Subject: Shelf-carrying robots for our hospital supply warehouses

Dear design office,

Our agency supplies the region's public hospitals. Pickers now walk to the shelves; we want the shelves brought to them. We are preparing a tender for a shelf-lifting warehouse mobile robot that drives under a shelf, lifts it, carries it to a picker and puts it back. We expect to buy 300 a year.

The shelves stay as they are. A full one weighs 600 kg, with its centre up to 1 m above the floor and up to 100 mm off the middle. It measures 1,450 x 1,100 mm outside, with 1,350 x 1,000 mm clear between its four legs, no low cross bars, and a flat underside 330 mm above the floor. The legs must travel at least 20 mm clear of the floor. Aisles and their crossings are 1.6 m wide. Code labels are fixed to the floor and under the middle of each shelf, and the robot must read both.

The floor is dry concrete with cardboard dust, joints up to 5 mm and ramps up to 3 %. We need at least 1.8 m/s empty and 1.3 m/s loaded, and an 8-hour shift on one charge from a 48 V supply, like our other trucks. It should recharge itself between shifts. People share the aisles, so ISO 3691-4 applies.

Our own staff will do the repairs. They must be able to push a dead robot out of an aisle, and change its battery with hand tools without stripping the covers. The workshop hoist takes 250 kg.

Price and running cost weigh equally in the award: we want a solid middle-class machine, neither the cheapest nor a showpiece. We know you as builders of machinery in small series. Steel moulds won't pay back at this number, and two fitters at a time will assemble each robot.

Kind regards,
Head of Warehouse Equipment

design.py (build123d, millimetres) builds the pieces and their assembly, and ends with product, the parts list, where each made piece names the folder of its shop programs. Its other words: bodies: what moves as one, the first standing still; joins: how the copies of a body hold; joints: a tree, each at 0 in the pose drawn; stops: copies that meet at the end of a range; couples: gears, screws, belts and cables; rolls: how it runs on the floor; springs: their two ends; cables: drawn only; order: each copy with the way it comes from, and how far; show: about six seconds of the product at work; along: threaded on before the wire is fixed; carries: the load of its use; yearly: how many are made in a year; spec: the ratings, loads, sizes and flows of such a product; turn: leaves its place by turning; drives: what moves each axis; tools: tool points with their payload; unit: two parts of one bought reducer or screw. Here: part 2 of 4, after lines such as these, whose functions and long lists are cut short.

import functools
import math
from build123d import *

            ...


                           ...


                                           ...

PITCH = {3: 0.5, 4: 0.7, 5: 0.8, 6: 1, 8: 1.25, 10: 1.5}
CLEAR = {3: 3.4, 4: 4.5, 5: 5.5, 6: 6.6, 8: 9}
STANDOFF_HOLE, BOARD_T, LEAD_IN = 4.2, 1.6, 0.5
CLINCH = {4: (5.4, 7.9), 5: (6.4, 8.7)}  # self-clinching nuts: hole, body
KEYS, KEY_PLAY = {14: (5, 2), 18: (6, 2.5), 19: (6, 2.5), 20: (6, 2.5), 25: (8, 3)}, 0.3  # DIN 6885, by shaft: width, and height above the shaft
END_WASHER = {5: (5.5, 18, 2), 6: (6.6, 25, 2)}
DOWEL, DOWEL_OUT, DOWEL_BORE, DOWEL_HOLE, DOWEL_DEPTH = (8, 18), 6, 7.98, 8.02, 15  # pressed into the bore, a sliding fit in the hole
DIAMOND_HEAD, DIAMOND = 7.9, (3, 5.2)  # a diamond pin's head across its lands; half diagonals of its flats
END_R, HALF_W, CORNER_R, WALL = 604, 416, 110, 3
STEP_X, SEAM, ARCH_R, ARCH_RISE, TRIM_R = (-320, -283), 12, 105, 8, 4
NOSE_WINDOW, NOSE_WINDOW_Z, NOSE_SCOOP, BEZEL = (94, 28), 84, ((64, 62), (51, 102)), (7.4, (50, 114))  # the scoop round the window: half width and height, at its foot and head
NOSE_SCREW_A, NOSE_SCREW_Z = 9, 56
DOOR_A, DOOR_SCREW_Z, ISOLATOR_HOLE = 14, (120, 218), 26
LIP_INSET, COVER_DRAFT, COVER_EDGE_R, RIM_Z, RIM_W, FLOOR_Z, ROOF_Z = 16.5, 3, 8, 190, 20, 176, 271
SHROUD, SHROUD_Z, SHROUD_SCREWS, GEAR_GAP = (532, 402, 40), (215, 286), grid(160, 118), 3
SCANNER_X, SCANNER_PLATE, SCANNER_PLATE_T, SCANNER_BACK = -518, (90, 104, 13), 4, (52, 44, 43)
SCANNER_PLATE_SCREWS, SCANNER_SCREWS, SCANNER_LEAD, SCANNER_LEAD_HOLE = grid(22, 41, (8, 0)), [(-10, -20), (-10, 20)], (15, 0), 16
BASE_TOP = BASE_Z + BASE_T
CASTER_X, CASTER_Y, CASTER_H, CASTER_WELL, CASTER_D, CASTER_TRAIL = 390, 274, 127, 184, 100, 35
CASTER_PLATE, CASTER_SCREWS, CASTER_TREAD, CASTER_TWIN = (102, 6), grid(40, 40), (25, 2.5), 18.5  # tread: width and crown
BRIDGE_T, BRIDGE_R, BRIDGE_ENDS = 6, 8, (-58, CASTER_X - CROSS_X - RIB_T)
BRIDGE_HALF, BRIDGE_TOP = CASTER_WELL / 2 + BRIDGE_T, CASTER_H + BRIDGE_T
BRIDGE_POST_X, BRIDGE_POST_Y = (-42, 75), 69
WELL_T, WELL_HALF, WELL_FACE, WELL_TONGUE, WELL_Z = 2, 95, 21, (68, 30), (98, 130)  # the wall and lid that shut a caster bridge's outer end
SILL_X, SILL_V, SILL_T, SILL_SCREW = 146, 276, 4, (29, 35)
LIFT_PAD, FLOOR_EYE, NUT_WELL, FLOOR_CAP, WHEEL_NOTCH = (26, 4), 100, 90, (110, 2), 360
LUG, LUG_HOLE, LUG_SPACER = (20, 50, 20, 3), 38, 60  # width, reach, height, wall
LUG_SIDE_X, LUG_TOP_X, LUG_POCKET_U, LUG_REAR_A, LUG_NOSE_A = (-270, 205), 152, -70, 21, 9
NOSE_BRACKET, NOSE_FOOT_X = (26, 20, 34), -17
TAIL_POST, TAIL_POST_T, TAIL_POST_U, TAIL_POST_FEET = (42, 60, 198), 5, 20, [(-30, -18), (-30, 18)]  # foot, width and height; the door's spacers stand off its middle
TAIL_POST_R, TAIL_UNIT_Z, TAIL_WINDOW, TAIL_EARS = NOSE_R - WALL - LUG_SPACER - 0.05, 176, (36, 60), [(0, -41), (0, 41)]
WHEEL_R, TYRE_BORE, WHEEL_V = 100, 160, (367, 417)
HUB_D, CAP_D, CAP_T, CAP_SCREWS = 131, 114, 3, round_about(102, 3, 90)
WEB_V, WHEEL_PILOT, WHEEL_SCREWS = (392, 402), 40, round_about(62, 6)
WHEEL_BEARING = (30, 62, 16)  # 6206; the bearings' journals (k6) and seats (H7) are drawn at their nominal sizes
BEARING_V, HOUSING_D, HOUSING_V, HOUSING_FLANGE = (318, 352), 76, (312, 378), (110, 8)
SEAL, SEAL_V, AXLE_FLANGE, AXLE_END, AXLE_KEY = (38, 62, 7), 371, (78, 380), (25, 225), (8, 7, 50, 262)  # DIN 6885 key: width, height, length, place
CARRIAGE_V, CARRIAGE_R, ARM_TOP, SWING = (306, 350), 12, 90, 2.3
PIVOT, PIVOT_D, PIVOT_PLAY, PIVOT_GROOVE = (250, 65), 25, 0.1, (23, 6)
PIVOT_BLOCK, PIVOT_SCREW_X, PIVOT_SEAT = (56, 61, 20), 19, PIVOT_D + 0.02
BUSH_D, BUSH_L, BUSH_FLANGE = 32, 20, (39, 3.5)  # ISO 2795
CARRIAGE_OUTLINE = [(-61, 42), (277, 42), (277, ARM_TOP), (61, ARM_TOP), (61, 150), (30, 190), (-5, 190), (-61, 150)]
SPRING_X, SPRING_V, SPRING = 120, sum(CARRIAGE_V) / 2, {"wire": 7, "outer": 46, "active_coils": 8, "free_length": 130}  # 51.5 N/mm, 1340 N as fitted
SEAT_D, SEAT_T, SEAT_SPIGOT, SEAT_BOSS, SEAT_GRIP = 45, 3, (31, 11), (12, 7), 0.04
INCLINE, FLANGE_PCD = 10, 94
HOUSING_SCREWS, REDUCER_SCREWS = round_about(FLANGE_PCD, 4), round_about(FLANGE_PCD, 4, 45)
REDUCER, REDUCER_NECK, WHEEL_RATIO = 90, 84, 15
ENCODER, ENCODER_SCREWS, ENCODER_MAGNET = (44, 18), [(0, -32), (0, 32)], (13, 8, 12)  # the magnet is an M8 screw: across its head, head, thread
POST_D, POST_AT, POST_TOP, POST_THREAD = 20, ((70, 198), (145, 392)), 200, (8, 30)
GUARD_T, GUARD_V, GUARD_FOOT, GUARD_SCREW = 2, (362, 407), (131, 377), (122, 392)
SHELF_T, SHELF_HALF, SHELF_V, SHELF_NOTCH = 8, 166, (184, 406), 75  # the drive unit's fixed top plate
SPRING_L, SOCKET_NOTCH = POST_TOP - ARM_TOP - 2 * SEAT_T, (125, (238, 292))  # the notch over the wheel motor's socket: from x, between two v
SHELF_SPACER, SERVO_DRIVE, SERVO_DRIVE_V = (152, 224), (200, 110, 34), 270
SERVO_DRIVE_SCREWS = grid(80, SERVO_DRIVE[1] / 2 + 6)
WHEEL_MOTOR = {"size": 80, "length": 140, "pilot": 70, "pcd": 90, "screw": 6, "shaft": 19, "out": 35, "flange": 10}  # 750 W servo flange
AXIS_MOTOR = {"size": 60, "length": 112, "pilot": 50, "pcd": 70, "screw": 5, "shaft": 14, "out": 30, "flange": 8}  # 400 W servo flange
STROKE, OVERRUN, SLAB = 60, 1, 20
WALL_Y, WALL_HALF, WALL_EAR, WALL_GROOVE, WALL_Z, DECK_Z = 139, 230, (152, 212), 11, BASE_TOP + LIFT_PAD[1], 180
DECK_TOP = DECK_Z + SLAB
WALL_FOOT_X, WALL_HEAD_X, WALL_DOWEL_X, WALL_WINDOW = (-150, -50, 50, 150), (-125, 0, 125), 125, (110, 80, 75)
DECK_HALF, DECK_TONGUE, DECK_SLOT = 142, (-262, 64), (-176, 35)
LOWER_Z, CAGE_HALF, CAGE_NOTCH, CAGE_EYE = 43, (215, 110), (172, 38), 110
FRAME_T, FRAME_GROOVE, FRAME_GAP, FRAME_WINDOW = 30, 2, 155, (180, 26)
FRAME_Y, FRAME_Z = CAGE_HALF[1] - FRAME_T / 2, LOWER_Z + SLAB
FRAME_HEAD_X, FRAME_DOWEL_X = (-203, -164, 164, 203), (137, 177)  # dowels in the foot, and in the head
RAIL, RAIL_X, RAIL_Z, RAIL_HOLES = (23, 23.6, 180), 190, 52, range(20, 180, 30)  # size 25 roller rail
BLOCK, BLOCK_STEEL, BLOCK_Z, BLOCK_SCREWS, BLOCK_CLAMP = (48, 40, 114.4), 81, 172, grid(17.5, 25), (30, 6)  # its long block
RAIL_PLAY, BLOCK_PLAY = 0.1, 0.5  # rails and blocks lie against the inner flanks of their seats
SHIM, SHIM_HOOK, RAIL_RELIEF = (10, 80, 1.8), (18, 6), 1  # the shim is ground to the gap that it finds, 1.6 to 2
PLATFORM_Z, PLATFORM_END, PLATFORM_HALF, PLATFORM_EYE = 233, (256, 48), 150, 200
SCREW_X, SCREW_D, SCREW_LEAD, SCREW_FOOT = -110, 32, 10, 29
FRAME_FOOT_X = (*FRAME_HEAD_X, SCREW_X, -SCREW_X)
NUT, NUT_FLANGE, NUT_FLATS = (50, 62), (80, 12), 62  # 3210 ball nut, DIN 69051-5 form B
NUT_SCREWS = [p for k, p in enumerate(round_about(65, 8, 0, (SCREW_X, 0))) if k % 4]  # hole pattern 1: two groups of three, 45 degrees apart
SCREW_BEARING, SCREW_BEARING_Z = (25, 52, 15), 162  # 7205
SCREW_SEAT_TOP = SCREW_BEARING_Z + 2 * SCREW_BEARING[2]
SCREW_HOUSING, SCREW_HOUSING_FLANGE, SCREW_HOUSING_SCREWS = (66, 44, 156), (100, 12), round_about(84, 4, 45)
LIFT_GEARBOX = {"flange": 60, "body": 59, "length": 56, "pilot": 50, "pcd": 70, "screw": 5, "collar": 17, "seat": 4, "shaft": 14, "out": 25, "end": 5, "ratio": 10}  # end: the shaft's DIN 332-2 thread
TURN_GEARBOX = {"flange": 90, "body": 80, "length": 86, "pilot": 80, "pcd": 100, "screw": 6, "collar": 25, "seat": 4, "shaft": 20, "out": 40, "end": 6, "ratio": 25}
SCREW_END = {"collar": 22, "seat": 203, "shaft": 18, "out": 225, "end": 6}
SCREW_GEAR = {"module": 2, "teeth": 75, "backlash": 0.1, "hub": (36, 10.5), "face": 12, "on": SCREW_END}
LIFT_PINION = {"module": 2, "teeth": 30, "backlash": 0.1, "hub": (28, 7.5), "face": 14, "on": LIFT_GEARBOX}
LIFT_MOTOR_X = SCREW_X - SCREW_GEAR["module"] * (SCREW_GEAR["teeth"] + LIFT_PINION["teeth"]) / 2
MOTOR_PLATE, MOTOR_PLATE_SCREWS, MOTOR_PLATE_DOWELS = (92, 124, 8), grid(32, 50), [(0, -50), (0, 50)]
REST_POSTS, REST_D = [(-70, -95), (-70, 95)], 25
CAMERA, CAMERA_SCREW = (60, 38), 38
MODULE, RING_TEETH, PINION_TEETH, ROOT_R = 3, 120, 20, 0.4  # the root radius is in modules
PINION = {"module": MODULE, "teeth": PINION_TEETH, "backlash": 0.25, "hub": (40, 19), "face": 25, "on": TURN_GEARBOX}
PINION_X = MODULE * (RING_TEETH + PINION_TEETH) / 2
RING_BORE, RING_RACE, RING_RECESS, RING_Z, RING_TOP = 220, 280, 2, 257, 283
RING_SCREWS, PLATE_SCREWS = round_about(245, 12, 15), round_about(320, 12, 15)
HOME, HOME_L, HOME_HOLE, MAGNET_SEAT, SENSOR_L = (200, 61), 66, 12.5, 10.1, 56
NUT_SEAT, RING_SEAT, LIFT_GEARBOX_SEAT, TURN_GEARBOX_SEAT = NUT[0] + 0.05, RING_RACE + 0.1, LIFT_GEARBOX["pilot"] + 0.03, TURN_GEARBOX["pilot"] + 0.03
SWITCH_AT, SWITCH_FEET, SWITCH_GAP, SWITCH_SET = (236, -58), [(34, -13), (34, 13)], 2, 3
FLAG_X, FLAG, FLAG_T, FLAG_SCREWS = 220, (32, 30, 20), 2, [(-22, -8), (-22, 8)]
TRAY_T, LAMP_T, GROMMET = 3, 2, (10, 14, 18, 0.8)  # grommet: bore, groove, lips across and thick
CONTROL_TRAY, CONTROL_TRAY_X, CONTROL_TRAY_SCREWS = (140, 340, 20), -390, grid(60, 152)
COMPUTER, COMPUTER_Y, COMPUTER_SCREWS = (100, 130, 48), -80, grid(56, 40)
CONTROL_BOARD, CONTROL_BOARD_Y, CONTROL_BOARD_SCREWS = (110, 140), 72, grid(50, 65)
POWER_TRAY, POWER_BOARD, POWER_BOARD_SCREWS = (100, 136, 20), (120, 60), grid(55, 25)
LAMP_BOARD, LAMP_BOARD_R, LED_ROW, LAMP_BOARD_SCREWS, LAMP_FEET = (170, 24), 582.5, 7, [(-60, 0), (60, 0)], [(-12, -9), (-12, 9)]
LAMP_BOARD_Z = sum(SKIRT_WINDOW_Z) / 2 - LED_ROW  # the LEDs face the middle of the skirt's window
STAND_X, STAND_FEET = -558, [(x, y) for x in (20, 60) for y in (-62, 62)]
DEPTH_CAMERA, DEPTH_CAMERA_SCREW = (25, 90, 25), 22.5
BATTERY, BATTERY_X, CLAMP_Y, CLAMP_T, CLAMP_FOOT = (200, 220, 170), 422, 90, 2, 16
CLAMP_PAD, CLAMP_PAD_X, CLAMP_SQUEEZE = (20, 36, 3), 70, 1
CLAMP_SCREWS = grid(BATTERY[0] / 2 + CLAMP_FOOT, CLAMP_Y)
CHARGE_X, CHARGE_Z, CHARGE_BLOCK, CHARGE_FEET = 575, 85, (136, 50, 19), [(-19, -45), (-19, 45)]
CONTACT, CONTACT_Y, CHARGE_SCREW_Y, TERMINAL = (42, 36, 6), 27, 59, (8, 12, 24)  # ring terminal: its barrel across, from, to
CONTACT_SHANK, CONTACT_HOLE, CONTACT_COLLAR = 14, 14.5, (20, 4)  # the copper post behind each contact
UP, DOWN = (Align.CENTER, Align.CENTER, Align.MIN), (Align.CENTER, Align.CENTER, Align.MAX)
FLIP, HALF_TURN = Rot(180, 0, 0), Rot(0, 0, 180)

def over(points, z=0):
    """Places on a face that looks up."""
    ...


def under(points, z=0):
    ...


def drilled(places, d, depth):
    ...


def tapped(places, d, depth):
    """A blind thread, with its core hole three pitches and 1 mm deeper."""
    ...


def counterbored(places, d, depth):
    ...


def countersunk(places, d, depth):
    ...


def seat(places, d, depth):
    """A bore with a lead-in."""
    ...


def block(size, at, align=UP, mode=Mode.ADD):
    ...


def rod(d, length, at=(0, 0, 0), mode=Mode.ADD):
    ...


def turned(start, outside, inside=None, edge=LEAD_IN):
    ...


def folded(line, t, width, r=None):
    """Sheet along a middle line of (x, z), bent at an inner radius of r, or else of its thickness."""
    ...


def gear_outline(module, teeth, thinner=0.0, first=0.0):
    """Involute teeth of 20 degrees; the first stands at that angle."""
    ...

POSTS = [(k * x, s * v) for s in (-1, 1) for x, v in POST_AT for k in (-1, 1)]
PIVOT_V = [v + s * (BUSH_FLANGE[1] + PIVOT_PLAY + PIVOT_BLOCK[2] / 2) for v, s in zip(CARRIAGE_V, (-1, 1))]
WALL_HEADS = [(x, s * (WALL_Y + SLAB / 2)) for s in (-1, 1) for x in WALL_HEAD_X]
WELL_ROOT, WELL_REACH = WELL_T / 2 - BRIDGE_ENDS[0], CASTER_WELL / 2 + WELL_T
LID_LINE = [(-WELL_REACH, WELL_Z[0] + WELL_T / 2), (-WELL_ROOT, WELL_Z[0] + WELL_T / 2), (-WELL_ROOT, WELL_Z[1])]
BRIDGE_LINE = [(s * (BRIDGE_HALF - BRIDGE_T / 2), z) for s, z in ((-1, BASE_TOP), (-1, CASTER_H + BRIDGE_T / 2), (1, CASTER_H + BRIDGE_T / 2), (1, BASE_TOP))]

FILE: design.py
def make_well_lid():
    with BuildPart() as part:
        folded(LID_LINE, WELL_T, 2 * WELL_HALF)
        with BuildSketch():
            half = [(0, WELL_HALF), (-WELL_TONGUE[0], WELL_HALF), (-WELL_REACH, WELL_TONGUE[1])]
            Polygon(*half, *((x, -y) for x, y in half[::-1]), align=None)
        extrude(amount=WELL_Z[1], mode=Mode.INTERSECT)
    return part.part


def make_caster_bridge():  # it lies across the robot
    on_top = lambda points: over([(y, sum(BRIDGE_ENDS) / 2 - x) for x, y in points], BRIDGE_TOP)
    with BuildPart() as part:
        folded(BRIDGE_LINE, BRIDGE_T, BRIDGE_ENDS[1] - BRIDGE_ENDS[0], BRIDGE_R)
        drilled(on_top(CASTER_SCREWS), CLEAR[8], BRIDGE_T)
        drilled(on_top([(x, s * BRIDGE_POST_Y) for x in BRIDGE_POST_X for s in (-1, 1)]), 6, BRIDGE_T)
    return part.part


def make_lift_pad():  # both pads are faced in one cut after welding
    with BuildPart() as part:
        Box(2 * WALL_HALF, *LIFT_PAD, align=UP)
        drilled(over([(x, 0) for x in WALL_FOOT_X], LIFT_PAD[1]), CLEAR[8], LIFT_PAD[1])
        drilled(over([(WALL_DOWEL_X, 0)], LIFT_PAD[1]), DOWEL_HOLE, LIFT_PAD[1])
    return part.part


def make_floor_cap():  # shuts the well under the ball screw
    with BuildPart() as part:
        rod(*FLOOR_CAP)
    return part.part


# ================================================================ drive unit; turned pieces lie along z at their v
CLIP_V = BEARING_V[1] + WHEEL_BEARING[2]
AXLE = AXLE_END[1], [(AXLE_END[0] - 0.02, 313), (WHEEL_BEARING[0], CLIP_V), (SEAL[0], AXLE_FLANGE[1]), (AXLE_FLANGE[0], WEB_V[0]), (WHEEL_PILOT - 0.04, WEB_V[1] + 2)]
AXLE_GROOVE, HOUSING_GROOVE = (28.6, BEARING_V[0] - 1.6, 1.6), (65, CLIP_V, 2.15)  # DIN 471 and DIN 472: diameter, from, width
HOUSING = HOUSING_V[0], [(HOUSING_D - 0.03, CARRIAGE_V[1]), (HOUSING_FLANGE[0], CARRIAGE_V[1] + HOUSING_FLANGE[1]), (HOUSING_D, HOUSING_V[1])], [(55, BEARING_V[0]), (WHEEL_BEARING[1], HOUSING_V[1])]
SPACER_L = BEARING_V[1] - BEARING_V[0] - WHEEL_BEARING[2]
INNER_SPACER, OUTER_SPACER = (0, [(37, SPACER_L)], [(WHEEL_BEARING[0] + 0.2, SPACER_L)]), (0, [(WHEEL_BEARING[1] - 0.2, SPACER_L)], [(55, SPACER_L)])
WHEEL_CENTRE = WHEEL_V[0], [(TYRE_BORE, WHEEL_V[1] - 1)], [(140, WEB_V[0]), (WHEEL_PILOT, WEB_V[1]), (HUB_D + 1, WHEEL_V[1] - 1)]
HUB_RING = WEB_V[1], [(HUB_D, WHEEL_V[1])], [(WHEEL_PILOT + 0.2, WEB_V[1] + 3), (90, WHEEL_V[1] - CAP_T), (CAP_D + 0.6, WHEEL_V[1])]
POST = 0, [(POST_D, POST_TOP - BASE_TOP)]
SPRING_SEAT = -SEAT_BOSS[1], [(SEAT_BOSS[0] + SEAT_GRIP, 0), (SEAT_D, SEAT_T), SEAT_SPIGOT]
PIVOT_PIN = PIVOT_V[0] - PIVOT_BLOCK[2] / 2, [(PIVOT_D, PIVOT_V[1] + PIVOT_BLOCK[2] / 2)]
PIVOT_GROOVES = [(PIVOT_GROOVE[0], v - PIVOT_GROOVE[1] / 2, PIVOT_GROOVE[1]) for v in PIVOT_V]
KEY_SEAT = Pos(0, AXLE_END[0] / 2 - 4, AXLE_KEY[3]) * Rot(-90, 0, 0)


def make_axle():
    with BuildPart() as part:
        turned(*AXLE)
        turned_groove(*AXLE_GROOVE, WHEEL_BEARING[0] + 1)
        with BuildSketch(Plane(KEY_SEAT)):
            SlotOverall(AXLE_KEY[2], AXLE_KEY[0], rotation=90)
        extrude(amount=10, mode=Mode.SUBTRACT)
        drilled(over(WHEEL_SCREWS, WEB_V[0]), 8, WEB_V[0] - AXLE_FLANGE[1])
        tapped(under([(0, 0)], AXLE_END[1]), 8, ENCODER_MAGNET[2] + 3)
    return part.part


def turned_groove(d, start, width, other):
    with BuildSketch(Plane.XZ) as section:
        with Locations((min(d, other) / 2, start)):
            Rectangle(abs(other - d) / 2, width, align=Align.MIN)
    revolve(section.sketch, Axis.Z, mode=Mode.SUBTRACT)


def make_wheel_housing():
    with BuildPart() as part:
        turned(*HOUSING)
        turned_groove(*HOUSING_GROOVE, WHEEL_BEARING[1] - 1)
        drilled(over(HOUSING_SCREWS, CARRIAGE_V[1] + HOUSING_FLANGE[1]), CLEAR[8], HOUSING_FLANGE[1])
    return part.part


def plain(*profile, edge=LEAD_IN):
    with BuildPart() as part:
        turned(*profile, edge=edge)
    return part.part


def make_inner_spacer(): return plain(*INNER_SPACER)
def make_outer_spacer(): return plain(*OUTER_SPACER)


def make_wheel_centre():
    with BuildPart() as part:
        turned(*WHEEL_CENTRE)
        drilled(over(WHEEL_SCREWS, WEB_V[1]), CLEAR[8], WEB_V[1] - WEB_V[0])
    return part.part


def make_tyre():
    (near, far), bore = WHEEL_V, TYRE_BORE / 2
    with BuildPart() as part:
        with BuildSketch(Plane.XZ) as section:
            Polygon((bore, near + 1), (bore + 3, near), (WHEEL_R, near), (WHEEL_R, far), (bore + 3, far), (bore, far - 2), align=None)
            fillet(section.vertices().group_by(Axis.X)[-1], 5)
        revolve(axis=Axis.Z)
    return part.part


def make_hub_ring():
    with BuildPart() as part:
        turned(*HUB_RING)
        drilled(over(WHEEL_SCREWS, WEB_V[1] + 3), CLEAR[8], 3)
        tapped(over(CAP_SCREWS, WHEEL_V[1] - CAP_T), 3, 6.5)
    return part.part


def make_hub_cap():
    with BuildPart() as part:
        rod(CAP_D, CAP_T)
        countersunk(over(CAP_SCREWS, CAP_T), 3, CAP_T)
    return part.part


def make_pillar():
    with BuildPart() as part:
        turned(*POST)
        tapped([FLIP, Pos(0, 0, POST_TOP - BASE_TOP)], *POST_THREAD)
    return part.part


BUSH_SEATS = [Pos(PIVOT[0], PIVOT[1] - WHEEL_R, v) * Rot(a, 0, 0) for v, a in zip(CARRIAGE_V, (180, 0))]


def make_carriage():
    """The drive wheel's swing arm. Its faces are alike, so it serves both sides. Its toe stops on the base plate, and its horn under the drive top plate."""
    thick = CARRIAGE_V[1] - CARRIAGE_V[0]
    both_faces = lambda points: [Rot(0, 0, -INCLINE) * p for p in under(points, CARRIAGE_V[0]) + over(points, CARRIAGE_V[1])]
    with BuildPart() as part:
        with BuildSketch(Plane.XY.offset(CARRIAGE_V[0])) as outline:
            Polygon(*((x, z - WHEEL_R) for x, z in CARRIAGE_OUTLINE), align=None)
            fillet(outline.vertices(), CARRIAGE_R)
        extrude(amount=thick)
        seat(both_faces([(0, 0)]), HOUSING_D, thick)
        seat(BUSH_SEATS, BUSH_D, thick)
        tapped(both_faces(HOUSING_SCREWS), 8, 20)
        counterbored(both_faces(REDUCER_SCREWS), 8, thick)
        drilled([Pos(SPRING_X, ARM_TOP - WHEEL_R, SPRING_V) * Rot(-90, 0, 0)], SEAT_BOSS[0], ARM_TOP - BASE_TOP)
    return part.part


def make_pivot_pin():  # a set screw stands in each groove
    with BuildPart() as part:
        turned(*PIVOT_PIN)
        for groove in PIVOT_GROOVES:
            turned_groove(*groove, PIVOT_D + 1)
    return part.part


def make_pivot_block():  # its y is the height
    wide, high, thick = PIVOT_BLOCK
    eye, in_foot = [(0, PIVOT[1] - BASE_TOP)], lambda x: Pos(x, 0, 0) * Rot(90, 0, 0)
    with BuildPart() as part:
        with BuildSketch() as outline:
            Rectangle(wide, high, align=(Align.CENTER, Align.MIN))
            fillet(outline.vertices().group_by(Axis.Y)[-1], CARRIAGE_R)
        extrude(amount=thick / 2, both=True)
        seat(over(eye, thick / 2) + under(eye, -thick / 2), PIVOT_SEAT, thick)
        tapped([in_foot(-PIVOT_SCREW_X), in_foot(PIVOT_SCREW_X)], 8, 22)
        drilled([in_foot(0)], DOWEL_BORE, DOWEL_DEPTH)
        drilled([Pos(0, high, 0) * Rot(-90, 0, 0)], 5, high - eye[0][1])
    return part.part


def make_spring(): return plain(0, [(SPRING["outer"], SPRING_L)], [(SPRING["outer"] - 2 * SPRING["wire"], SPRING_L)], edge=0)
def make_spring_seat(): return plain(*SPRING_SEAT)


GUARD_R, GUARD_Z = ARCH_R + GUARD_T, WHEEL_R + ARCH_RISE - BASE_TOP
GUARD_HALF = [(GUARD_FOOT[0], GUARD_T / 2), (GUARD_R, GUARD_T / 2), (GUARD_R, GUARD_Z + GUARD_R * tan(22.5)), (GUARD_R * tan(22.5), GUARD_Z + GUARD_R)]
GUARD_LINE = [(-x, z) for x, z in GUARD_HALF] + GUARD_HALF[::-1]


def make_wheel_guard():  # keeps what the tyre throws out of the body
    middle = sum(GUARD_V) / 2
    with BuildPart() as part:
        folded(GUARD_LINE, GUARD_T, GUARD_V[1] - GUARD_V[0])
        block((3 * GUARD_R, 2 * (GUARD_FOOT[1] - GUARD_V[0]), 4 * GUARD_T), (0, middle - GUARD_V[0], 0), mode=Mode.SUBTRACT)
        drilled(over([(s * GUARD_SCREW[0], middle - GUARD_SCREW[1]) for s in (-1, 1)], GUARD_T), CLEAR[5], GUARD_T)
    return part.part


def make_drive_top_plate():
    with BuildPart() as part:
        with BuildSketch() as outline:
            with Locations((0, -sum(SHELF_V) / 2)):
                Rectangle(2 * SHELF_HALF, SHELF_V[1] - SHELF_V[0])
            with Locations((0, -HALF_W)):
                Rectangle(2 * SHELF_NOTCH, 2 * (HALF_W - WHEEL_NOTCH), mode=Mode.SUBTRACT)
            start, (near, far) = SOCKET_NOTCH
            with Locations(*((s * SHELF_HALF, -(near + far) / 2) for s in (-1, 1))):
                Rectangle(2 * (SHELF_HALF - start), far - near, mode=Mode.SUBTRACT)
            fillet(outline.vertices(), 8)
        extrude(amount=SHELF_T)
        drilled(over([(s * SPRING_X, -SPRING_V) for s in (-1, 1)], SHELF_T), SEAT_BOSS[0], SHELF_T)
        countersunk(over(POSTS[:4], SHELF_T), 8, SHELF_T)
        drilled(over([(x, y - SERVO_DRIVE_V) for x, y in SERVO_DRIVE_SCREWS], SHELF_T), 4, SHELF_T)
        ends = [(s * x, -v) for s in (-1, 1) for x, v in (SHELF_SPACER, (LUG_TOP_X, HALF_W - WALL - LUG_HOLE))]
        drilled(over(ends, SHELF_T), 6, SHELF_T)
    return part.part


# ================================================================ lift and turntable
SCREW_CUP = SCREW_HOUSING[2], [(SCREW_HOUSING[0], DECK_Z - SCREW_HOUSING_FLANGE[1]), (SCREW_HOUSING_FLANGE[0], DECK_Z), (SCREW_HOUSING[0] - 0.04, SCREW_SEAT_TOP - 0.2)], [(SCREW_HOUSING[1], SCREW_BEARING_Z), (SCREW_BEARING[1], SCREW_SEAT_TOP - 0.2)]
REST_POST = 0, [(REST_D, PLATFORM_Z - DECK_TOP - OVERRUN)]
CAMERA_SCREWS = [(0, -CAMERA_SCREW), (0, CAMERA_SCREW)]
FRAME_FEET, FRAME_HEADS = ([(x, s * FRAME_Y) for s in (-1, 1) for x in row] for row in (FRAME_FOOT_X, FRAME_HEAD_X))
FOOT_DOWELS, HEAD_DOWELS = [(k * FRAME_DOWEL_X[0], s * FRAME_Y) for s in (-1, 1) for k in (-1, 1)], [(k * FRAME_DOWEL_X[1], -FRAME_Y) for k in (-1, 1)]
WALL_BLOCK_SCREWS = over([(s * RAIL_X + x, BLOCK_Z + y) for s in (-1, 1) for x, y in BLOCK_SCREWS], SLAB)
WALL_CLAMP_SCREWS = [Pos(s * WALL_HALF, BLOCK_Z + k * BLOCK_CLAMP[0], BLOCK_CLAMP[1]) * Rot(0, 90 * s, 0) for s in (-1, 1) for k in (-1, 1)]
# Each wall's first block is the master, which set screws clamp against its seat's flank. The second follows its rail in a wider seat, and is then backed by a shim.
BLOCK_FLANKS = RAIL_X - BLOCK[0] / 2, RAIL_X + BLOCK[0] / 2 + BLOCK_PLAY
BLOCK_SEATS = [(-BLOCK_FLANKS[1], -BLOCK_FLANKS[0]), (BLOCK_FLANKS[0] - SHIM[2], BLOCK_FLANKS[1])]


def flange_screws(unit, at=(0, 0)): return round_about(unit["pcd"], 4, 45, at)
def in_edge(row, height, middle, up): return [Pos(x, height, middle) * Rot(-90 * up, 0, 0) for x in row]


def make_lift_wall():
    """Its y is the height, its z runs outward."""
    with BuildPart() as part:
        with BuildSketch() as outline:
            right = [(WALL_HALF, WALL_Z), (WALL_HALF, WALL_EAR[1]), WALL_EAR, (WALL_EAR[0], DECK_Z)]
            Polygon(*right, *((-x, z) for x, z in right[::-1]), align=None)
            fillet(outline.vertices().group_by(Axis.Y)[1], 9)
            with Locations(*((s * WALL_WINDOW[2], (WALL_Z + DECK_Z) / 2) for s in (-1, 1))):
                RectangleRounded(*WALL_WINDOW[:2], 20, mode=Mode.SUBTRACT)
        extrude(amount=SLAB)
        for start, end in BLOCK_SEATS:
            block((end - start, 2 * WALL_EAR[1], WALL_GROOVE), ((start + end) / 2, DECK_Z, 0), mode=Mode.SUBTRACT)
        drilled(WALL_BLOCK_SCREWS, CLEAR[6], SLAB)
        drilled(WALL_CLAMP_SCREWS, 6, WALL_HALF - RAIL_X)
        tapped(in_edge(WALL_FOOT_X, WALL_Z, SLAB / 2, -1) + in_edge(WALL_HEAD_X, DECK_Z, SLAB / 2, 1), 8, 22)
        drilled(in_edge([WALL_DOWEL_X], WALL_Z, SLAB / 2, -1), DOWEL_BORE, DOWEL_DEPTH)
    return part.part


def make_block_shim():
    """It hangs by its hook on the wall's top edge."""
    with BuildPart() as part:
        with BuildSketch():
            Rectangle(*SHIM[:2], align=(Align.MIN, Align.MAX))
            Rectangle(*SHIM_HOOK, align=Align.MIN)
        extrude(amount=SHIM[2])
    return part.part


def make_deck():
    with BuildPart() as part:
        with BuildSketch() as outline:
            Rectangle(2 * DECK_HALF, 2 * (WALL_Y + SLAB))
            Rectangle(-DECK_TONGUE[0], 2 * DECK_TONGUE[1], align=(Align.MAX, Align.CENTER))
            with Locations((DECK_SLOT[0], 0)):
                Rectangle(200, 2 * DECK_SLOT[1], align=(Align.MAX, Align.CENTER), mode=Mode.SUBTRACT)
            with Locations((90, 0)):
                Rectangle(60, 220, mode=Mode.SUBTRACT)
            fillet(outline.vertices(), 9)
        extrude(amount=SLAB)
        drilled([Pos(SCREW_X, 0, SLAB)], SCREW_HOUSING[1], SLAB)
        seat(under([(SCREW_X, 0)]), SCREW_HOUSING[0], SCREW_SEAT_TOP - DECK_Z)
        counterbored(over(WALL_HEADS + [(SCREW_X + x, y) for x, y in SCREW_HOUSING_SCREWS], SLAB), 8, SLAB)
        drilled(over(REST_POSTS, SLAB), 8, SLAB)
        drilled(over([(LIFT_MOTOR_X + x, y) for x, y in MOTOR_PLATE_DOWELS], SLAB), DOWEL_BORE, SLAB)
        drilled(over([(LIFT_MOTOR_X + x, y) for x, y in MOTOR_PLATE_SCREWS], SLAB), 6, SLAB)
        drilled(over(CAMERA_SCREWS + [p[::-1] for p in CAMERA_SCREWS], SLAB), 5, SLAB)
    return part.part


def make_lower_plate():
    with BuildPart() as part:
        with BuildSketch() as outline:
            Rectangle(2 * CAGE_HALF[0], 2 * (CAGE_HALF[1] - RAIL_RELIEF))
            with Locations((-CAGE_HALF[0], 0), (CAGE_HALF[0], 0)):
                Rectangle(2 * (CAGE_HALF[0] - CAGE_NOTCH[0]), 2 * CAGE_NOTCH[1], mode=Mode.SUBTRACT)
            fillet(outline.vertices(), 9)
            Circle(CAGE_EYE / 2, mode=Mode.SUBTRACT)
        extrude(amount=SLAB)
        seat(under([(SCREW_X, 0)]), NUT_SEAT, SLAB)
        drilled(under(NUT_SCREWS), 8, SLAB)
        counterbored(under(FRAME_FEET), 8, SLAB)
        drilled(under(FOOT_DOWELS), DOWEL_HOLE, SLAB)
        drilled(over([(FLAG_X + x, SWITCH_AT[1] + y) for x, y in FLAG_SCREWS], SLAB), 5, SLAB)
    return part.part


def make_cage_frame():
    """Carries both rails of one side. Its y is the height, its z runs outward; the deck passes between its posts, and is the upper stop of its beam."""
    beam = DECK_Z - STROKE - OVERRUN
    with BuildPart() as part:
        with BuildSketch(Plane.XY.offset(-FRAME_T / 2)) as outline:
            right = [(CAGE_HALF[0], FRAME_Z), (CAGE_HALF[0], PLATFORM_Z), (FRAME_GAP, PLATFORM_Z), (FRAME_GAP, beam)]
            Polygon(*right, *((-x, z) for x, z in right[::-1]), align=None)
            fillet(outline.vertices().group_by(Axis.Y)[1], 12)
            with Locations((0, (FRAME_Z + beam) / 2)):
                SlotOverall(*FRAME_WINDOW, mode=Mode.SUBTRACT)
        extrude(amount=FRAME_T + FRAME_GROOVE)
        for s in (-1, 1):
            block((RAIL[0] + RAIL_PLAY, 2 * PLATFORM_Z, FRAME_GROOVE), (s * (RAIL_X + RAIL_PLAY / 2), DECK_Z, FRAME_T / 2), mode=Mode.SUBTRACT)
        tapped(over([(s * RAIL_X, RAIL_Z + z) for s in (-1, 1) for z in RAIL_HOLES], FRAME_T / 2), 6, 14)
        tapped(in_edge(FRAME_FOOT_X, FRAME_Z, 0, -1) + in_edge(FRAME_HEAD_X, PLATFORM_Z, 0, 1), 8, 22)
        for x, z, up in zip(FRAME_DOWEL_X, (FRAME_Z, PLATFORM_Z), (-1, 1)):
            drilled(in_edge((-x, x), z, 0, up), DOWEL_BORE, DOWEL_DEPTH)
    return part.part


def make_platform():
    with BuildPart() as part:
        with BuildSketch() as outline:
            x, y = CAGE_HALF
            half = [(-x, y + 4), (-70, PLATFORM_HALF), (70, PLATFORM_HALF), (x, y + 4), PLATFORM_END]
            Polygon(*((a, -b) for a, b in half), *half[::-1], align=None)
            fillet(outline.vertices(), 10)
            Circle(PLATFORM_EYE / 2, mode=Mode.SUBTRACT)
        extrude(amount=SLAB)
        seat([Pos(0, 0, SLAB)], RING_SEAT, RING_RECESS)
        drilled(over(RING_SCREWS, SLAB), 8, SLAB)
        counterbored(over(FRAME_HEADS, SLAB), 8, SLAB)
        drilled(under(HEAD_DOWELS), DOWEL_HOLE, SLAB)
        seat(under([(PINION_X, 0)]), TURN_GEARBOX_SEAT, SLAB)
        counterbored(over(flange_screws(TURN_GEARBOX, (PINION_X, 0)), SLAB), TURN_GEARBOX["screw"], SLAB)
        drilled(over([HOME], SLAB), HOME_HOLE, SLAB)
        drilled(over(SHROUD_SCREWS, SLAB), 6, SLAB)
    return part.part


def make_motor_plate():
    with BuildPart() as part:
        with BuildSketch():
            RectangleRounded(*MOTOR_PLATE[:2], 6)
            Circle(LIFT_GEARBOX_SEAT / 2, mode=Mode.SUBTRACT)
        extrude(amount=MOTOR_PLATE[2])
        drilled(under(MOTOR_PLATE_SCREWS), CLEAR[6], MOTOR_PLATE[2])
        drilled(under(MOTOR_PLATE_DOWELS), DOWEL_HOLE, MOTOR_PLATE[2])
        countersunk(over(flange_screws(LIFT_GEARBOX), MOTOR_PLATE[2]), LIFT_GEARBOX["screw"], MOTOR_PLATE[2])
    return part.part


def make_screw_housing():
    with BuildPart() as part:
        turned(*SCREW_CUP)
        drilled(over(SCREW_HOUSING_SCREWS, DECK_Z), 8, SCREW_HOUSING_FLANGE[1])
    return part.part

def make_rest_post():
    with BuildPart() as part:
        turned(*REST_POST)
        counterbored([Pos(0, 0, REST_POST[1][0][1])], 8, REST_POST[1][0][1])
    return part.part


def grip(gear):
    """The length of a gear's bore; the shaft ends just short of it, so that the end washer clamps the gear."""
    return gear["on"]["out"] - gear["on"]["seat"] + 0.5


def gear_blank(gear):
    top, recess = gear["hub"][1] + gear["face"], END_WASHER[gear["on"]["end"]][1] + 3
    return 0, [gear["hub"], (gear["module"] * (gear["teeth"] + 2), top)], [(gear["on"]["shaft"] + 0.02, grip(gear))] + [(recess, top)] * (top > grip(gear))


def spur(gear):
    module, top = gear["module"], gear["hub"][1] + gear["face"]
    with BuildPart() as part:
        turned(*gear_blank(gear))
        with BuildSketch() as teeth:
            add(gear_outline(module, gear["teeth"], gear["backlash"]))
            fillet([v for v in teeth.vertices() if math.hypot(v.X, v.Y) < module * (gear["teeth"] / 2 - 1.2)], ROOT_R * module)
        extrude(amount=top, mode=Mode.INTERSECT)
        shaft_key(gear["on"]["shaft"], 0, top, Mode.SUBTRACT)
    return part.part


def make_pinion(): return spur(PINION)
def make_lift_pinion(): return spur(LIFT_PINION)
def make_screw_gear(): return spur(SCREW_GEAR)


# ================================================================ trays, brackets and boards
def tray_line(length, high, t): return [(-length / 2 + t / 2, high), (-length / 2 + t / 2, t / 2), (length / 2 - t / 2, t / 2), (length / 2 - t / 2, high)]
def angle_line(foot, high, t): return [(foot, t / 2), (math.copysign(t / 2, foot), t / 2), (math.copysign(t / 2, foot), high)]


STAND_TOP = FLOOR_Z - WALL - BASE_TOP
CLAMP_X, CLAMP_TOP = (BATTERY[0] + CLAMP_T) / 2 + 0.3, BATTERY[2] + CLAMP_PAD[2] - CLAMP_SQUEEZE + CLAMP_T / 2
CONTROL_TRAY_LINE, POWER_TRAY_LINE = tray_line(CONTROL_TRAY[1], CONTROL_TRAY[2], TRAY_T), tray_line(POWER_TRAY[1], POWER_TRAY[2], TRAY_T)
BATTERY_TRAY_LINE = tray_line(BATTERY[1] + 4 * CLAMP_T, 20, CLAMP_T)
CLAMP_LINE = [(CLAMP_X + 24, CLAMP_T / 2), (CLAMP_X, CLAMP_T / 2), (CLAMP_X, CLAMP_TOP), (CLAMP_X - 28, CLAMP_TOP)]
STAND_LINE = angle_line(72, STAND_TOP - TRAY_T / 2, TRAY_T) + [(88, STAND_TOP - TRAY_T / 2)]
LAMP_LINE, SWITCH_LINE, CHARGE_LINE = angle_line(-19, 32, LAMP_T), angle_line(44, 131, TRAY_T), angle_line(-27, 82, TRAY_T)
FLAG_LINE = angle_line(-FLAG[0], FLAG[2], FLAG_T)
NOSE_BRACKET_LINE, TAIL_POST_LINE = angle_line(-NOSE_BRACKET[0], NOSE_BRACKET[2], TRAY_T), angle_line(-TAIL_POST[0], TAIL_POST[2], TAIL_POST_T)
QUARTER_TURN = Rot(0, 0, 90)


def turned_back(points):
    """Places in a tray that lies across the robot."""
    return [(y, -x) for x, y in points]


def make_control_tray():
    with BuildPart() as part:
        folded(CONTROL_TRAY_LINE, TRAY_T, CONTROL_TRAY[0])
        drilled(over(turned_back(CONTROL_TRAY_SCREWS), TRAY_T), CLEAR[5], TRAY_T)
        drilled(over(turned_back([(x, y + COMPUTER_Y) for x, y in COMPUTER_SCREWS]), TRAY_T), CLEAR[4], TRAY_T)
        drilled(over(turned_back([(x, y + CONTROL_BOARD_Y) for x, y in CONTROL_BOARD_SCREWS]), TRAY_T), STANDOFF_HOLE, TRAY_T)
    return part.part


def make_power_tray():
    with BuildPart() as part:
        folded(POWER_TRAY_LINE, TRAY_T, POWER_TRAY[0])
        drilled(over(grid(*SILL_SCREW), TRAY_T), CLEAR[5], TRAY_T)
        drilled(over(POWER_BOARD_SCREWS, TRAY_T), STANDOFF_HOLE, TRAY_T)
    return part.part


def on_upright(points):
    """Places of (u, z) on a bracket's outer face."""
    return [Pos(0, u, z - BASE_TOP) * Rot(0, 90, 0) for u, z in points]


def make_nose_bracket():
    with BuildPart() as part:
        folded(NOSE_BRACKET_LINE, TRAY_T, NOSE_BRACKET[1])
        drilled([Pos(NOSE_FOOT_X, 0, TRAY_T)], CLEAR[5], TRAY_T)
        drilled(on_upright([(0, NOSE_SCREW_Z)]), 4, TRAY_T)
    return part.part


def make_tail_post():
    """Carries one side of the tail panel, and the isolator or the fuse block."""
    with BuildPart() as part:
        folded(TAIL_POST_LINE, TAIL_POST_T, TAIL_POST[1])
        with BuildSketch(Plane.YZ):
            with Locations((0, TAIL_UNIT_Z - BASE_TOP)):
                RectangleRounded(*TAIL_WINDOW, 6)
        extrude(amount=-TAIL_POST_T, mode=Mode.SUBTRACT)
        drilled(over(TAIL_POST_FEET, TAIL_POST_T), CLEAR[6], TAIL_POST_T)
        drilled(on_upright([(s * TAIL_POST_U, z) for s in (-1, 1) for z in DOOR_SCREW_Z]), 6, TAIL_POST_T)
        drilled(on_upright([(u, TAIL_UNIT_Z + z) for u, z in TAIL_EARS]), 5, TAIL_POST_T)
    return part.part


def make_battery_tray():
    with BuildPart() as part:
        folded(BATTERY_TRAY_LINE, CLAMP_T, 2 * CLAMP_X + 48)
        drilled(over(turned_back(CLAMP_SCREWS), CLAMP_T), CLEAR[6], CLAMP_T)
    return part.part


def make_battery_clamp():
    with BuildPart() as part:
        folded(CLAMP_LINE, CLAMP_T, 40)
        drilled(over([(CLAMP_SCREWS[-1][0], 0)], CLAMP_T), CLEAR[6], CLAMP_T)
    return part.part


def make_clamp_pad():
    with BuildPart() as part:
        Box(*CLAMP_PAD, align=DOWN)
    return part.part


def make_scanner_stand():
    on_top = lambda points: over([(SCANNER_X - STAND_X + x, y) for x, y in points], STAND_TOP)
    with BuildPart() as part:
        folded(STAND_LINE, TRAY_T, 144)
        for s in (-1, 1):
            block((200, 40, STAND_TOP), (0, s * 72, 20), mode=Mode.SUBTRACT)
        drilled(over(STAND_FEET, TRAY_T), CLEAR[5], TRAY_T)
        drilled(on_top(SCANNER_PLATE_SCREWS), CLINCH[5][0], TRAY_T)
        drilled(on_top([SCANNER_LEAD]), SCANNER_LEAD_HOLE, TRAY_T)
        drilled([Pos(TRAY_T, s * DEPTH_CAMERA_SCREW, NOSE_WINDOW_Z - BASE_TOP) * Rot(0, 90, 0) for s in (-1, 1)], CLEAR[3], TRAY_T)
        drilled([Pos(TRAY_T, 0, NOSE_WINDOW_Z - BASE_TOP) * Rot(0, 90, 0)], 16, TRAY_T)
    return part.part


LAMP_LEAD = Pos(0, 0, LAMP_BOARD_Z - BASE_TOP) * Rot(0, 90, 0)


def make_lamp_bracket():
    with BuildPart() as part:
        folded(LAMP_LINE, LAMP_T, 140)
        for s in (-1, 1):
            block((60, 60, 10), (-10, s * 47, 0), mode=Mode.SUBTRACT)
        drilled(over(LAMP_FEET, LAMP_T), CLEAR[5], LAMP_T)
        drilled([Pos(0, u, LAMP_BOARD_Z - BASE_TOP) * Rot(0, 90, 0) for u, _ in LAMP_BOARD_SCREWS], STANDOFF_HOLE, LAMP_T)
        drilled([LAMP_LEAD], GROMMET[1], LAMP_T)
    return part.part


def make_grommet():
    bore, groove, lips, t = GROMMET
    with BuildPart() as part:
        turned(-LAMP_T - t, [(lips, -LAMP_T), (groove, 0), (lips, t)], [(bore, t)], 0.3)
    return part.part


SWITCH_Z = [LOWER_Z + SLAB + FLAG_T, LOWER_Z + SLAB + FLAG[2] + STROKE]  # the flag's lower edge with the lift down, its upper edge with the lift up


def make_switch_flag():
    with BuildPart() as part:
        folded(FLAG_LINE, FLAG_T, FLAG[1])
        drilled(over(FLAG_SCREWS, FLAG_T), CLEAR[5], FLAG_T)
    return part.part


def make_switch_bracket():
    with BuildPart() as part:
        folded(SWITCH_LINE, TRAY_T, 40)
        drilled(over(SWITCH_FEET, TRAY_T), CLEAR[5], TRAY_T)
        with BuildSketch(Plane.YZ):
            with Locations(*((0, z - BASE_TOP) for z in SWITCH_Z)):
                SlotCenterToCenter(2 * SWITCH_SET, 12.4, rotation=90)
        extrude(amount=TRAY_T, mode=Mode.SUBTRACT)
    return part.part


def make_charge_bracket():
    on_face = lambda y: [Pos(0, s * y, CHARGE_Z - BASE_TOP) * Rot(0, 90, 0) for s in (-1, 1)]
    with BuildPart() as part:
        folded(CHARGE_LINE, TRAY_T, CHARGE_BLOCK[0])
        drilled(over(CHARGE_FEET, TRAY_T), CLEAR[5], TRAY_T)
        drilled(on_face(CHARGE_SCREW_Y), CLINCH[5][0], TRAY_T)
        drilled(on_face(CONTACT_Y), 28, TRAY_T)
    return part.part


def make_charge_block():
    with BuildPart() as part:
        with BuildSketch():
            RectangleRounded(*CHARGE_BLOCK[:2], 5)
        extrude(amount=CHARGE_BLOCK[2])
        with BuildSketch(Plane.XY.offset(CHARGE_BLOCK[2])):
            with Locations((-CONTACT_Y, 0), (CONTACT_Y, 0)):
                RectangleRounded(CONTACT[0] + 0.6, CONTACT[1] + 0.6, 5.3)
        extrude(amount=1 - CONTACT[2], mode=Mode.SUBTRACT)
        drilled(over([(-CONTACT_Y, 0), (CONTACT_Y, 0)], CHARGE_BLOCK[2]), CONTACT_HOLE, CHARGE_BLOCK[2])
        counterbored(over([(-CHARGE_SCREW_Y, 0), (CHARGE_SCREW_Y, 0)], CHARGE_BLOCK[2]), 5, CHARGE_BLOCK[2])
    return part.part


def make_charge_contact():
    with BuildPart() as part:
        with BuildSketch():
            RectangleRounded(*CONTACT[:2], 5)
        extrude(amount=CONTACT[2])
        countersunk([Pos(0, 0, CONTACT[2])], 6, CONTACT[2])
    return part.part


CONTACT_POST = CONTACT[2] - 1 - CHARGE_BLOCK[2], [(CONTACT_SHANK, 0), CONTACT_COLLAR]


def make_contact_post():
    """Carries the current through the block: the screw clamps contact, post and terminal, copper on copper, and the block only lies between contact and collar."""
    with BuildPart() as part:
        turned(*CONTACT_POST)
        drilled([Pos(0, 0, CONTACT_COLLAR[1])], CLEAR[6], CHARGE_BLOCK[2])
    return part.part


def board(size, screws):
    with BuildPart() as part:
        Box(*size, BOARD_T, align=UP)
        drilled(over(screws, BOARD_T), 3.2, BOARD_T)
    return part.part


def make_control_board(): return board(CONTROL_BOARD, CONTROL_BOARD_SCREWS)
def make_power_board(): return board(POWER_BOARD, POWER_BOARD_SCREWS)
def make_lamp_board(): return board(LAMP_BOARD, LAMP_BOARD_SCREWS)


# ================================================================ bought pieces
CAP_HEAD = {3: (5.5, 3, 2.5), 4: (7, 4, 3), 5: (8.5, 5, 4), 6: (10, 6, 5), 8: (13, 8, 6)}  # across, high, key
BUTTON_HEAD = {3: (5.7, 1.65, 2), 4: (7.6, 2.2, 2.5), 5: (9.5, 2.75, 3), 6: (10.5, 3.3, 4), 8: (14, 4.4, 5)}


def hexagon(flats, height, z=0, mode=Mode.ADD):
    with BuildSketch(Plane.XY.offset(z)) as outline:
        RegularPolygon(flats / 2, 6, major_radius=False)
    extrude(outline.sketch, amount=height, mode=mode)


@functools.cache
def screw(name):
    standard, size = name.split(" M")
    d, length = map(int, size.split("x"))
    r, tip = d / 2, PITCH[d] * 0.6
    across, high, key = (CAP_HEAD if standard == "ISO4762" else BUTTON_HEAD)[d]
    head, top = {"ISO4762": ([(r, 0), (across / 2, 0), (across / 2, 0.9 * high), (0.45 * across, high)], high),
                 "ISO7380": ([(r, 0), (across / 2, 0), (across / 2, 0.15 * high), (0.4 * across, 0.65 * high), (0.65 * key, high)], high),
                 "ISO10642": ([(r, -0.62 * d), (1.12 * d, 0)], 0), "ISO4026": ([(r, 0)], 0)}[standard]
    with BuildPart() as part:
        with BuildSketch(Plane.XZ):
            Polygon((0, -length), (r - tip, -length), (r, tip - length), *head, (0, top), align=None)
        revolve(axis=Axis.Z)
        hexagon(d / 2 if standard == "ISO4026" else key, -0.45 * d, top, Mode.SUBTRACT)
    return part.part


def nut(d, flats, height):
    with BuildPart() as part:
        hexagon(flats, height)
        rod(d, height, mode=Mode.SUBTRACT)
    return part.part


def washer(bore, outside, height):
    return plain(0, [(outside, height)], [(bore, height)], edge=0)


def clinch_nut(d):
    return plain(-0.9, [(CLINCH[d][0], 0), (CLINCH[d][1], 2)], [(d, 2)], edge=0)


def make_locknut():
    with BuildPart() as part:
        turned(0, [(38, 7)], [(SCREW_BEARING[0], 7)])
        with PolarLocations(19, 4):
            Box(4, 5, 7, align=UP, mode=Mode.SUBTRACT)
    return part.part


def make_ring_terminal():
    d, start, end = TERMINAL
    with BuildPart() as part:
        add(washer(6.4, 12, 1))
        block((d - 2, start, 1), (0, start / 2 + 4, 0))
        rod(d, end - start, Pos(0, start, d / 2) * Rot(-90, 0, 0))
    return part.part


def hex_spacer(length):
    with BuildPart() as part:
        hexagon(10, length)
        rod(6, 6, (0, 0, -6))
        drilled([Pos(0, 0, length)], 6, 14)
    return part.part


def make_dowel(): return plain(0, [DOWEL], edge=0.8)


def make_diamond_pin():
    """Its head is relieved toward the round dowel, so that the pair may miss the holes' distance by 0.25 either way."""
    x, y = DIAMOND
    with BuildPart() as part:
        turned(0, [(DIAMOND_HEAD, DOWEL_OUT), DOWEL], edge=0.8)
        with BuildSketch():
            Circle(DOWEL[0])
            Polygon((x, 0), (0, y), (-x, 0), (0, -y), align=None, mode=Mode.SUBTRACT)
        extrude(amount=DOWEL_OUT, mode=Mode.SUBTRACT)
    return part.part


def make_pivot_bush():
    return plain(-BUSH_L, [(BUSH_D + 0.04, 0), BUSH_FLANGE], [(PIVOT_D + 0.06, BUSH_FLANGE[1])])


def circlip(bore, outside, thick):
    with BuildPart() as part:
        add(washer(bore, outside, thick))
        block((6, outside, thick), (0, outside / 2, 0), mode=Mode.SUBTRACT)
    return part.part


def bearing_ring(size, inner):
    bore, outside, width = size
    mid, ball = (bore + outside) / 4, (outside - bore) * 0.14
    with BuildPart() as part:
        turned(0, [(2 * mid - ball, width)] if inner else [(outside, width)], [(bore, width)] if inner else [(2 * mid + ball, width)], 0.8)
        with Locations((0, 0, width / 2)):
            Torus(mid, ball - 0.03 * inner, mode=Mode.ADD if inner else Mode.SUBTRACT)
        for z in () if inner else (1, width - 2):  # its two seals
            turned(z, [(2 * mid + ball + 1, z + 1)], [(2 * mid - ball + 0.1, z + 1)], 0)
    return part.part


def make_shaft_seal():
    with BuildPart() as part:
        turned(0, [(SEAL[1], SEAL[2])], [(SEAL[0], SEAL[2])])
        turned_groove(SEAL[0] + 6, 0, SEAL[2] - 2, SEAL[1] - 5)
    return part.part


def make_axle_key():
    with BuildPart() as part:
        with BuildSketch():
            SlotOverall(AXLE_KEY[2] - 0.2, AXLE_KEY[0], rotation=90)
        extrude(amount=AXLE_KEY[1])
    return part.part


def shaft_key(d, start, length, mode=Mode.ADD):
    """A DIN 6885 key on the +x side of a shaft, or its keyway in a hub."""
    width, proud = KEYS[d]
    top = d / 2 + proud + KEY_PLAY * (mode == Mode.SUBTRACT)
    block((top, width, length), (top / 2, 0, start), mode=mode)


def rotor_steps(motor, air=0):
    """Encoder disc, brake disc, magnets and shaft."""
    size, back, shaft = motor["size"], -motor["length"], motor["shaft"] + air / 10
    return back + 6 - air, [(0.5 * size + 2 * air, back + 9 + air), (shaft, back + 26 - air), (0.7 * size + 2 * air, back + 32 + air), (shaft, back + 50 - air), (0.5 * size + 2 * air, -16 + air), (shaft, motor["out"])]


def motor_sockets(motor):
    """Where the motor lead and the encoder lead plug in."""
    return [Pos(0, motor["size"] / 2, -motor["length"] + z) for z in (56, 22)]


def motor_screws(motor):
    return under(round_about(motor["pcd"], 4, 45), -motor["flange"])


def servo_stator(motor):
    size = motor["size"]
    with BuildPart() as part:
        with BuildSketch():
            RectangleRounded(size, size, 4)
        extrude(amount=-motor["flange"])
        with BuildSketch():
            RegularPolygon(size * 0.485, 8, major_radius=False, rotation=22.5)
        extrude(amount=-motor["length"])
        turned(0, [(motor["pilot"] - 0.02, 3)])
        for at in motor_sockets(motor):
            block((22, 32, 20), at * Pos(0, -2, 0), Align.CENTER)
        add(plain(*rotor_steps(motor, 0.6), edge=0), mode=Mode.SUBTRACT)
        drilled(motor_screws(motor), CLEAR[motor["screw"]], motor["flange"])
    return part.part


def servo_rotor(motor):
    with BuildPart() as part:
        turned(*rotor_steps(motor))
        shaft_key(motor["shaft"], 8, motor["out"] - 11)
    return part.part


def input_hub(motor, d, sun):
    """A reducer's input, in its motor's coordinates."""
    with BuildPart() as part:
        turned(4, [(d, motor["out"] + 4), sun], [(motor["shaft"], motor["out"]), (0, sun[1])], 0)
        shaft_key(motor["shaft"], 4, motor["out"] - 4, Mode.SUBTRACT)
    return part.part


REDUCER_V = CARRIAGE_V[0] - REDUCER / 2
MOTOR_FACE = Pos(REDUCER_NECK, 0, REDUCER_V) * Rot(0, -90, 0)


def make_reducer_case():
    near, far = CARRIAGE_V[0] - REDUCER, CARRIAGE_V[0]
    with BuildPart() as part:
        with BuildSketch(Plane.XY.offset(near)):
            RectangleRounded(REDUCER, REDUCER, 8)
        extrude(amount=REDUCER)
        turned(far, [(HOUSING_D - 0.04, far + 4)])
        rod(68, REDUCER_NECK - 40, MOTOR_FACE)
        block((WHEEL_MOTOR["size"], WHEEL_MOTOR["size"], 12), MOTOR_FACE)
        rod(80, REDUCER - 24, (0, 0, near + 12), Mode.SUBTRACT)
        rod(40.1, REDUCER + 4, (0, 0, near), Mode.SUBTRACT)
        rod(36.1, WHEEL_MOTOR["out"] + 4.05, MOTOR_FACE, Mode.SUBTRACT)
        rod(22, REDUCER_NECK - 20, MOTOR_FACE, Mode.SUBTRACT)
        rod(WHEEL_MOTOR["pilot"], 3.5, MOTOR_FACE, Mode.SUBTRACT)
        drilled(over(REDUCER_SCREWS, far), 8, 18)
        drilled(under(ENCODER_SCREWS, near), 4, 9)
        drilled([MOTOR_FACE * p for p in under(round_about(WHEEL_MOTOR["pcd"], 4, 45))], 6, 12)
    return part.part


def make_reducer_output():
    near = CARRIAGE_V[0] - REDUCER
    with BuildPart() as part:
        turned(near + 1, [(40, near + 12.5), (78, REDUCER_V - 10.5), (40, CARRIAGE_V[0] + 3)], [(AXLE_END[0], CARRIAGE_V[0] + 3)])
        shaft_key(AXLE_END[0], near, REDUCER + 4, Mode.SUBTRACT)
    return part.part


def make_reducer_input(): return input_hub(WHEEL_MOTOR, 36, (20, 60))


def make_wheel_encoder():
    with BuildPart() as part:
        add(eared_box((14, 50, 3), ENCODER_SCREWS, 4))
        turned(0, [ENCODER], edge=1)
    return part.part


def make_encoder_magnet():
    flats, head, length = ENCODER_MAGNET
    with BuildPart() as part:
        hexagon(flats, head)
        rod(8, length, (0, 0, -length))
    return part.part


def gearbox_case(box):
    length = box["length"]
    with BuildPart() as part:
        for size, z in ((box["flange"], 0), (AXIS_MOTOR["size"], 10 - length)):
            with BuildSketch(Plane.XY.offset(z)):
                RectangleRounded(size, size, 4)
            extrude(amount=-10)
        turned(10 - length, [(box["body"], -5), (box["pilot"] - 0.02, 3)])
        add(plain(-length, [(AXIS_MOTOR["pilot"], 3.5 - length), (28.1, 34 - length), (box["body"] - 13, -11.5), (box["collar"] + 0.1, 3)], edge=0), mode=Mode.SUBTRACT)
        drilled(over(flange_screws(box)), box["screw"], 10)
        drilled(under(flange_screws(AXIS_MOTOR), -length), AXIS_MOTOR["screw"], 10)
    return part.part


def shaft_end(end):
    shaft_key(end["shaft"], end["seat"] + 2, end["out"] - end["seat"] - 4)
    drilled([Pos(0, 0, end["out"])], end["end"], 14)


def gearbox_output(box):
    with BuildPart() as part:
        turned(38 - box["length"], [(box["body"] - 15, -12), (box["collar"], box["seat"]), (box["shaft"], box["out"])])
        shaft_end(box)
    return part.part


def make_gearbox_input(): return input_hub(AXIS_MOTOR, 28, (10, 37.5))


def make_ball_screw():
    with BuildPart() as part:
        turned(SCREW_FOOT, [(SCREW_D, SCREW_BEARING_Z), (SCREW_BEARING[0], SCREW_SEAT_TOP + 9), (SCREW_END["collar"], SCREW_END["seat"]), (SCREW_END["shaft"], SCREW_END["out"])])
        shaft_end(SCREW_END)
    return part.part


def make_ball_nut():
    foot = LOWER_Z - NUT_FLANGE[1]
    with BuildPart() as part:
        turned(foot, [(NUT_FLANGE[0], LOWER_Z), (NUT[0], foot + NUT[1])], [(SCREW_D + 0.1, foot + NUT[1])])
        block((NUT_FLATS, 2 * NUT_FLANGE[0], NUT[1]), (0, 0, foot), mode=Mode.INTERSECT)
        drilled(over([(x - SCREW_X, y) for x, y in NUT_SCREWS], LOWER_Z), CLEAR[8], NUT_FLANGE[1])
    return part.part


def rail_section(play=0):
    w, h = RAIL[0] / 2 + play, RAIL[1] + play
    right = [(w, 0), (w, 7), (w - 3, 10), (w - 3, 14 - play), (w, 17 - play), (w, h)]
    return [*right, *((-x, y) for x, y in right[::-1])]


def make_rail():
    with BuildPart() as part:
        with BuildSketch():
            Polygon(*rail_section(), align=None)
        extrude(amount=RAIL[2])
        places = [Pos(0, RAIL[1], z) * Rot(-90, 0, 0) for z in RAIL_HOLES]
        drilled(places, 7, RAIL[1])
        drilled(places, 11, 9)
    return part.part


def make_runner_block():
    with BuildPart() as part:
        block((BLOCK[0], BLOCK[1] - 5.5, BLOCK_STEEL), (0, (BLOCK[1] + 5.5) / 2, 0), Align.CENTER)
        block((BLOCK[0] - 2, BLOCK[1] - 7.5, BLOCK[2]), (0, (BLOCK[1] + 3.5) / 2, 0), Align.CENTER)
        with BuildSketch():
            Polygon(*rail_section(0.04), align=None)
        extrude(amount=BLOCK[2], both=True, mode=Mode.SUBTRACT)
        drilled([Pos(x, BLOCK[1], z) * Rot(-90, 0, 0) for x, z in BLOCK_SCREWS], 6, 8)
    return part.part


RING_FOOT, RACE_Z, RACE_BALL = PLATFORM_Z + SLAB - RING_RECESS, 268, 6


def make_slewing_inner():
    with BuildPart() as part:
        turned(RING_FOOT, [(RING_RACE, RING_TOP - 4)], [(RING_BORE, RING_TOP - 4)])
        with Locations((0, 0, RACE_Z)):
            Torus(RING_RACE / 2 + 0.5, RACE_BALL - 0.05)
        counterbored(over(RING_SCREWS, RING_TOP - 4), 8, 30)
    return part.part


def make_slewing_outer():
    with BuildPart() as part:
        extrude(Pos(0, 0, RING_Z) * gear_outline(MODULE, RING_TEETH, 0.1, 180 / RING_TEETH), amount=RING_TOP - 2 - RING_Z, dir=(0, 0, 1))
        rod(344, 2, (0, 0, RING_TOP - 2))
        rod(RING_RACE + 2, 30, (0, 0, RING_Z), Mode.SUBTRACT)
        with Locations((0, 0, RACE_Z)):
            Torus(RING_RACE / 2 + 0.5, RACE_BALL, mode=Mode.SUBTRACT)
        drilled(over(PLATE_SCREWS, RING_TOP), 8, 19)
    return part.part


CASTER_RACE, CASTER_NECK = CASTER_D + 4, CASTER_H - CASTER_PLATE[1]


def make_caster_plate():
    with BuildPart() as part:
        with BuildSketch(Plane.XY.offset(CASTER_H)):
            RectangleRounded(CASTER_PLATE[0], CASTER_PLATE[0], 8)
        extrude(amount=-CASTER_PLATE[1])
        turned(CASTER_RACE + 7, [(60, CASTER_RACE + 12), (50, CASTER_NECK)], edge=0)
        drilled(over(CASTER_SCREWS, CASTER_H), CLEAR[8], CASTER_PLATE[1])
    return part.part


def make_caster_fork():
    leg, axle = CASTER_TWIN - CASTER_TREAD[0] / 2 - 0.2, CASTER_TWIN + CASTER_TREAD[0] / 2 + 0.2
    with BuildPart() as part:
        turned(CASTER_RACE, [(80, CASTER_NECK - 0.05)], [(0, CASTER_RACE + 6.95), (60.2, CASTER_RACE + 12.05), (50.1, CASTER_NECK - 0.05)], 0)
        with BuildSketch(Plane.XZ):
            Polygon((-30, CASTER_RACE), (CASTER_TRAIL - 16, 34), (CASTER_TRAIL + 18, 34), (CASTER_TRAIL + 18, 62), (36, CASTER_RACE), align=None)
        extrude(amount=leg, both=True)
        with Locations(Pos(CASTER_TRAIL, 0, CASTER_D / 2) * Rot(90, 0, 0)):
            Cylinder(7.5, 2 * axle)
            with Locations((0, 0, -axle - 1), (0, 0, axle + 1)):
                Cylinder(11, 2)
    return part.part


def make_caster_wheel():
    r, half, crown = CASTER_D / 2, CASTER_TREAD[0] / 2, CASTER_TREAD[1]
    with BuildPart() as part:
        with BuildSketch(Plane.XZ):
            with BuildLine():
                Polyline((r - crown, half), (7.55, half), (7.55, -half), (r - crown, -half))
                ThreePointArc((r - crown, -half), (r, 0), (r - crown, half))
            make_face()
        revolve(axis=Axis.Z)
    return part.part
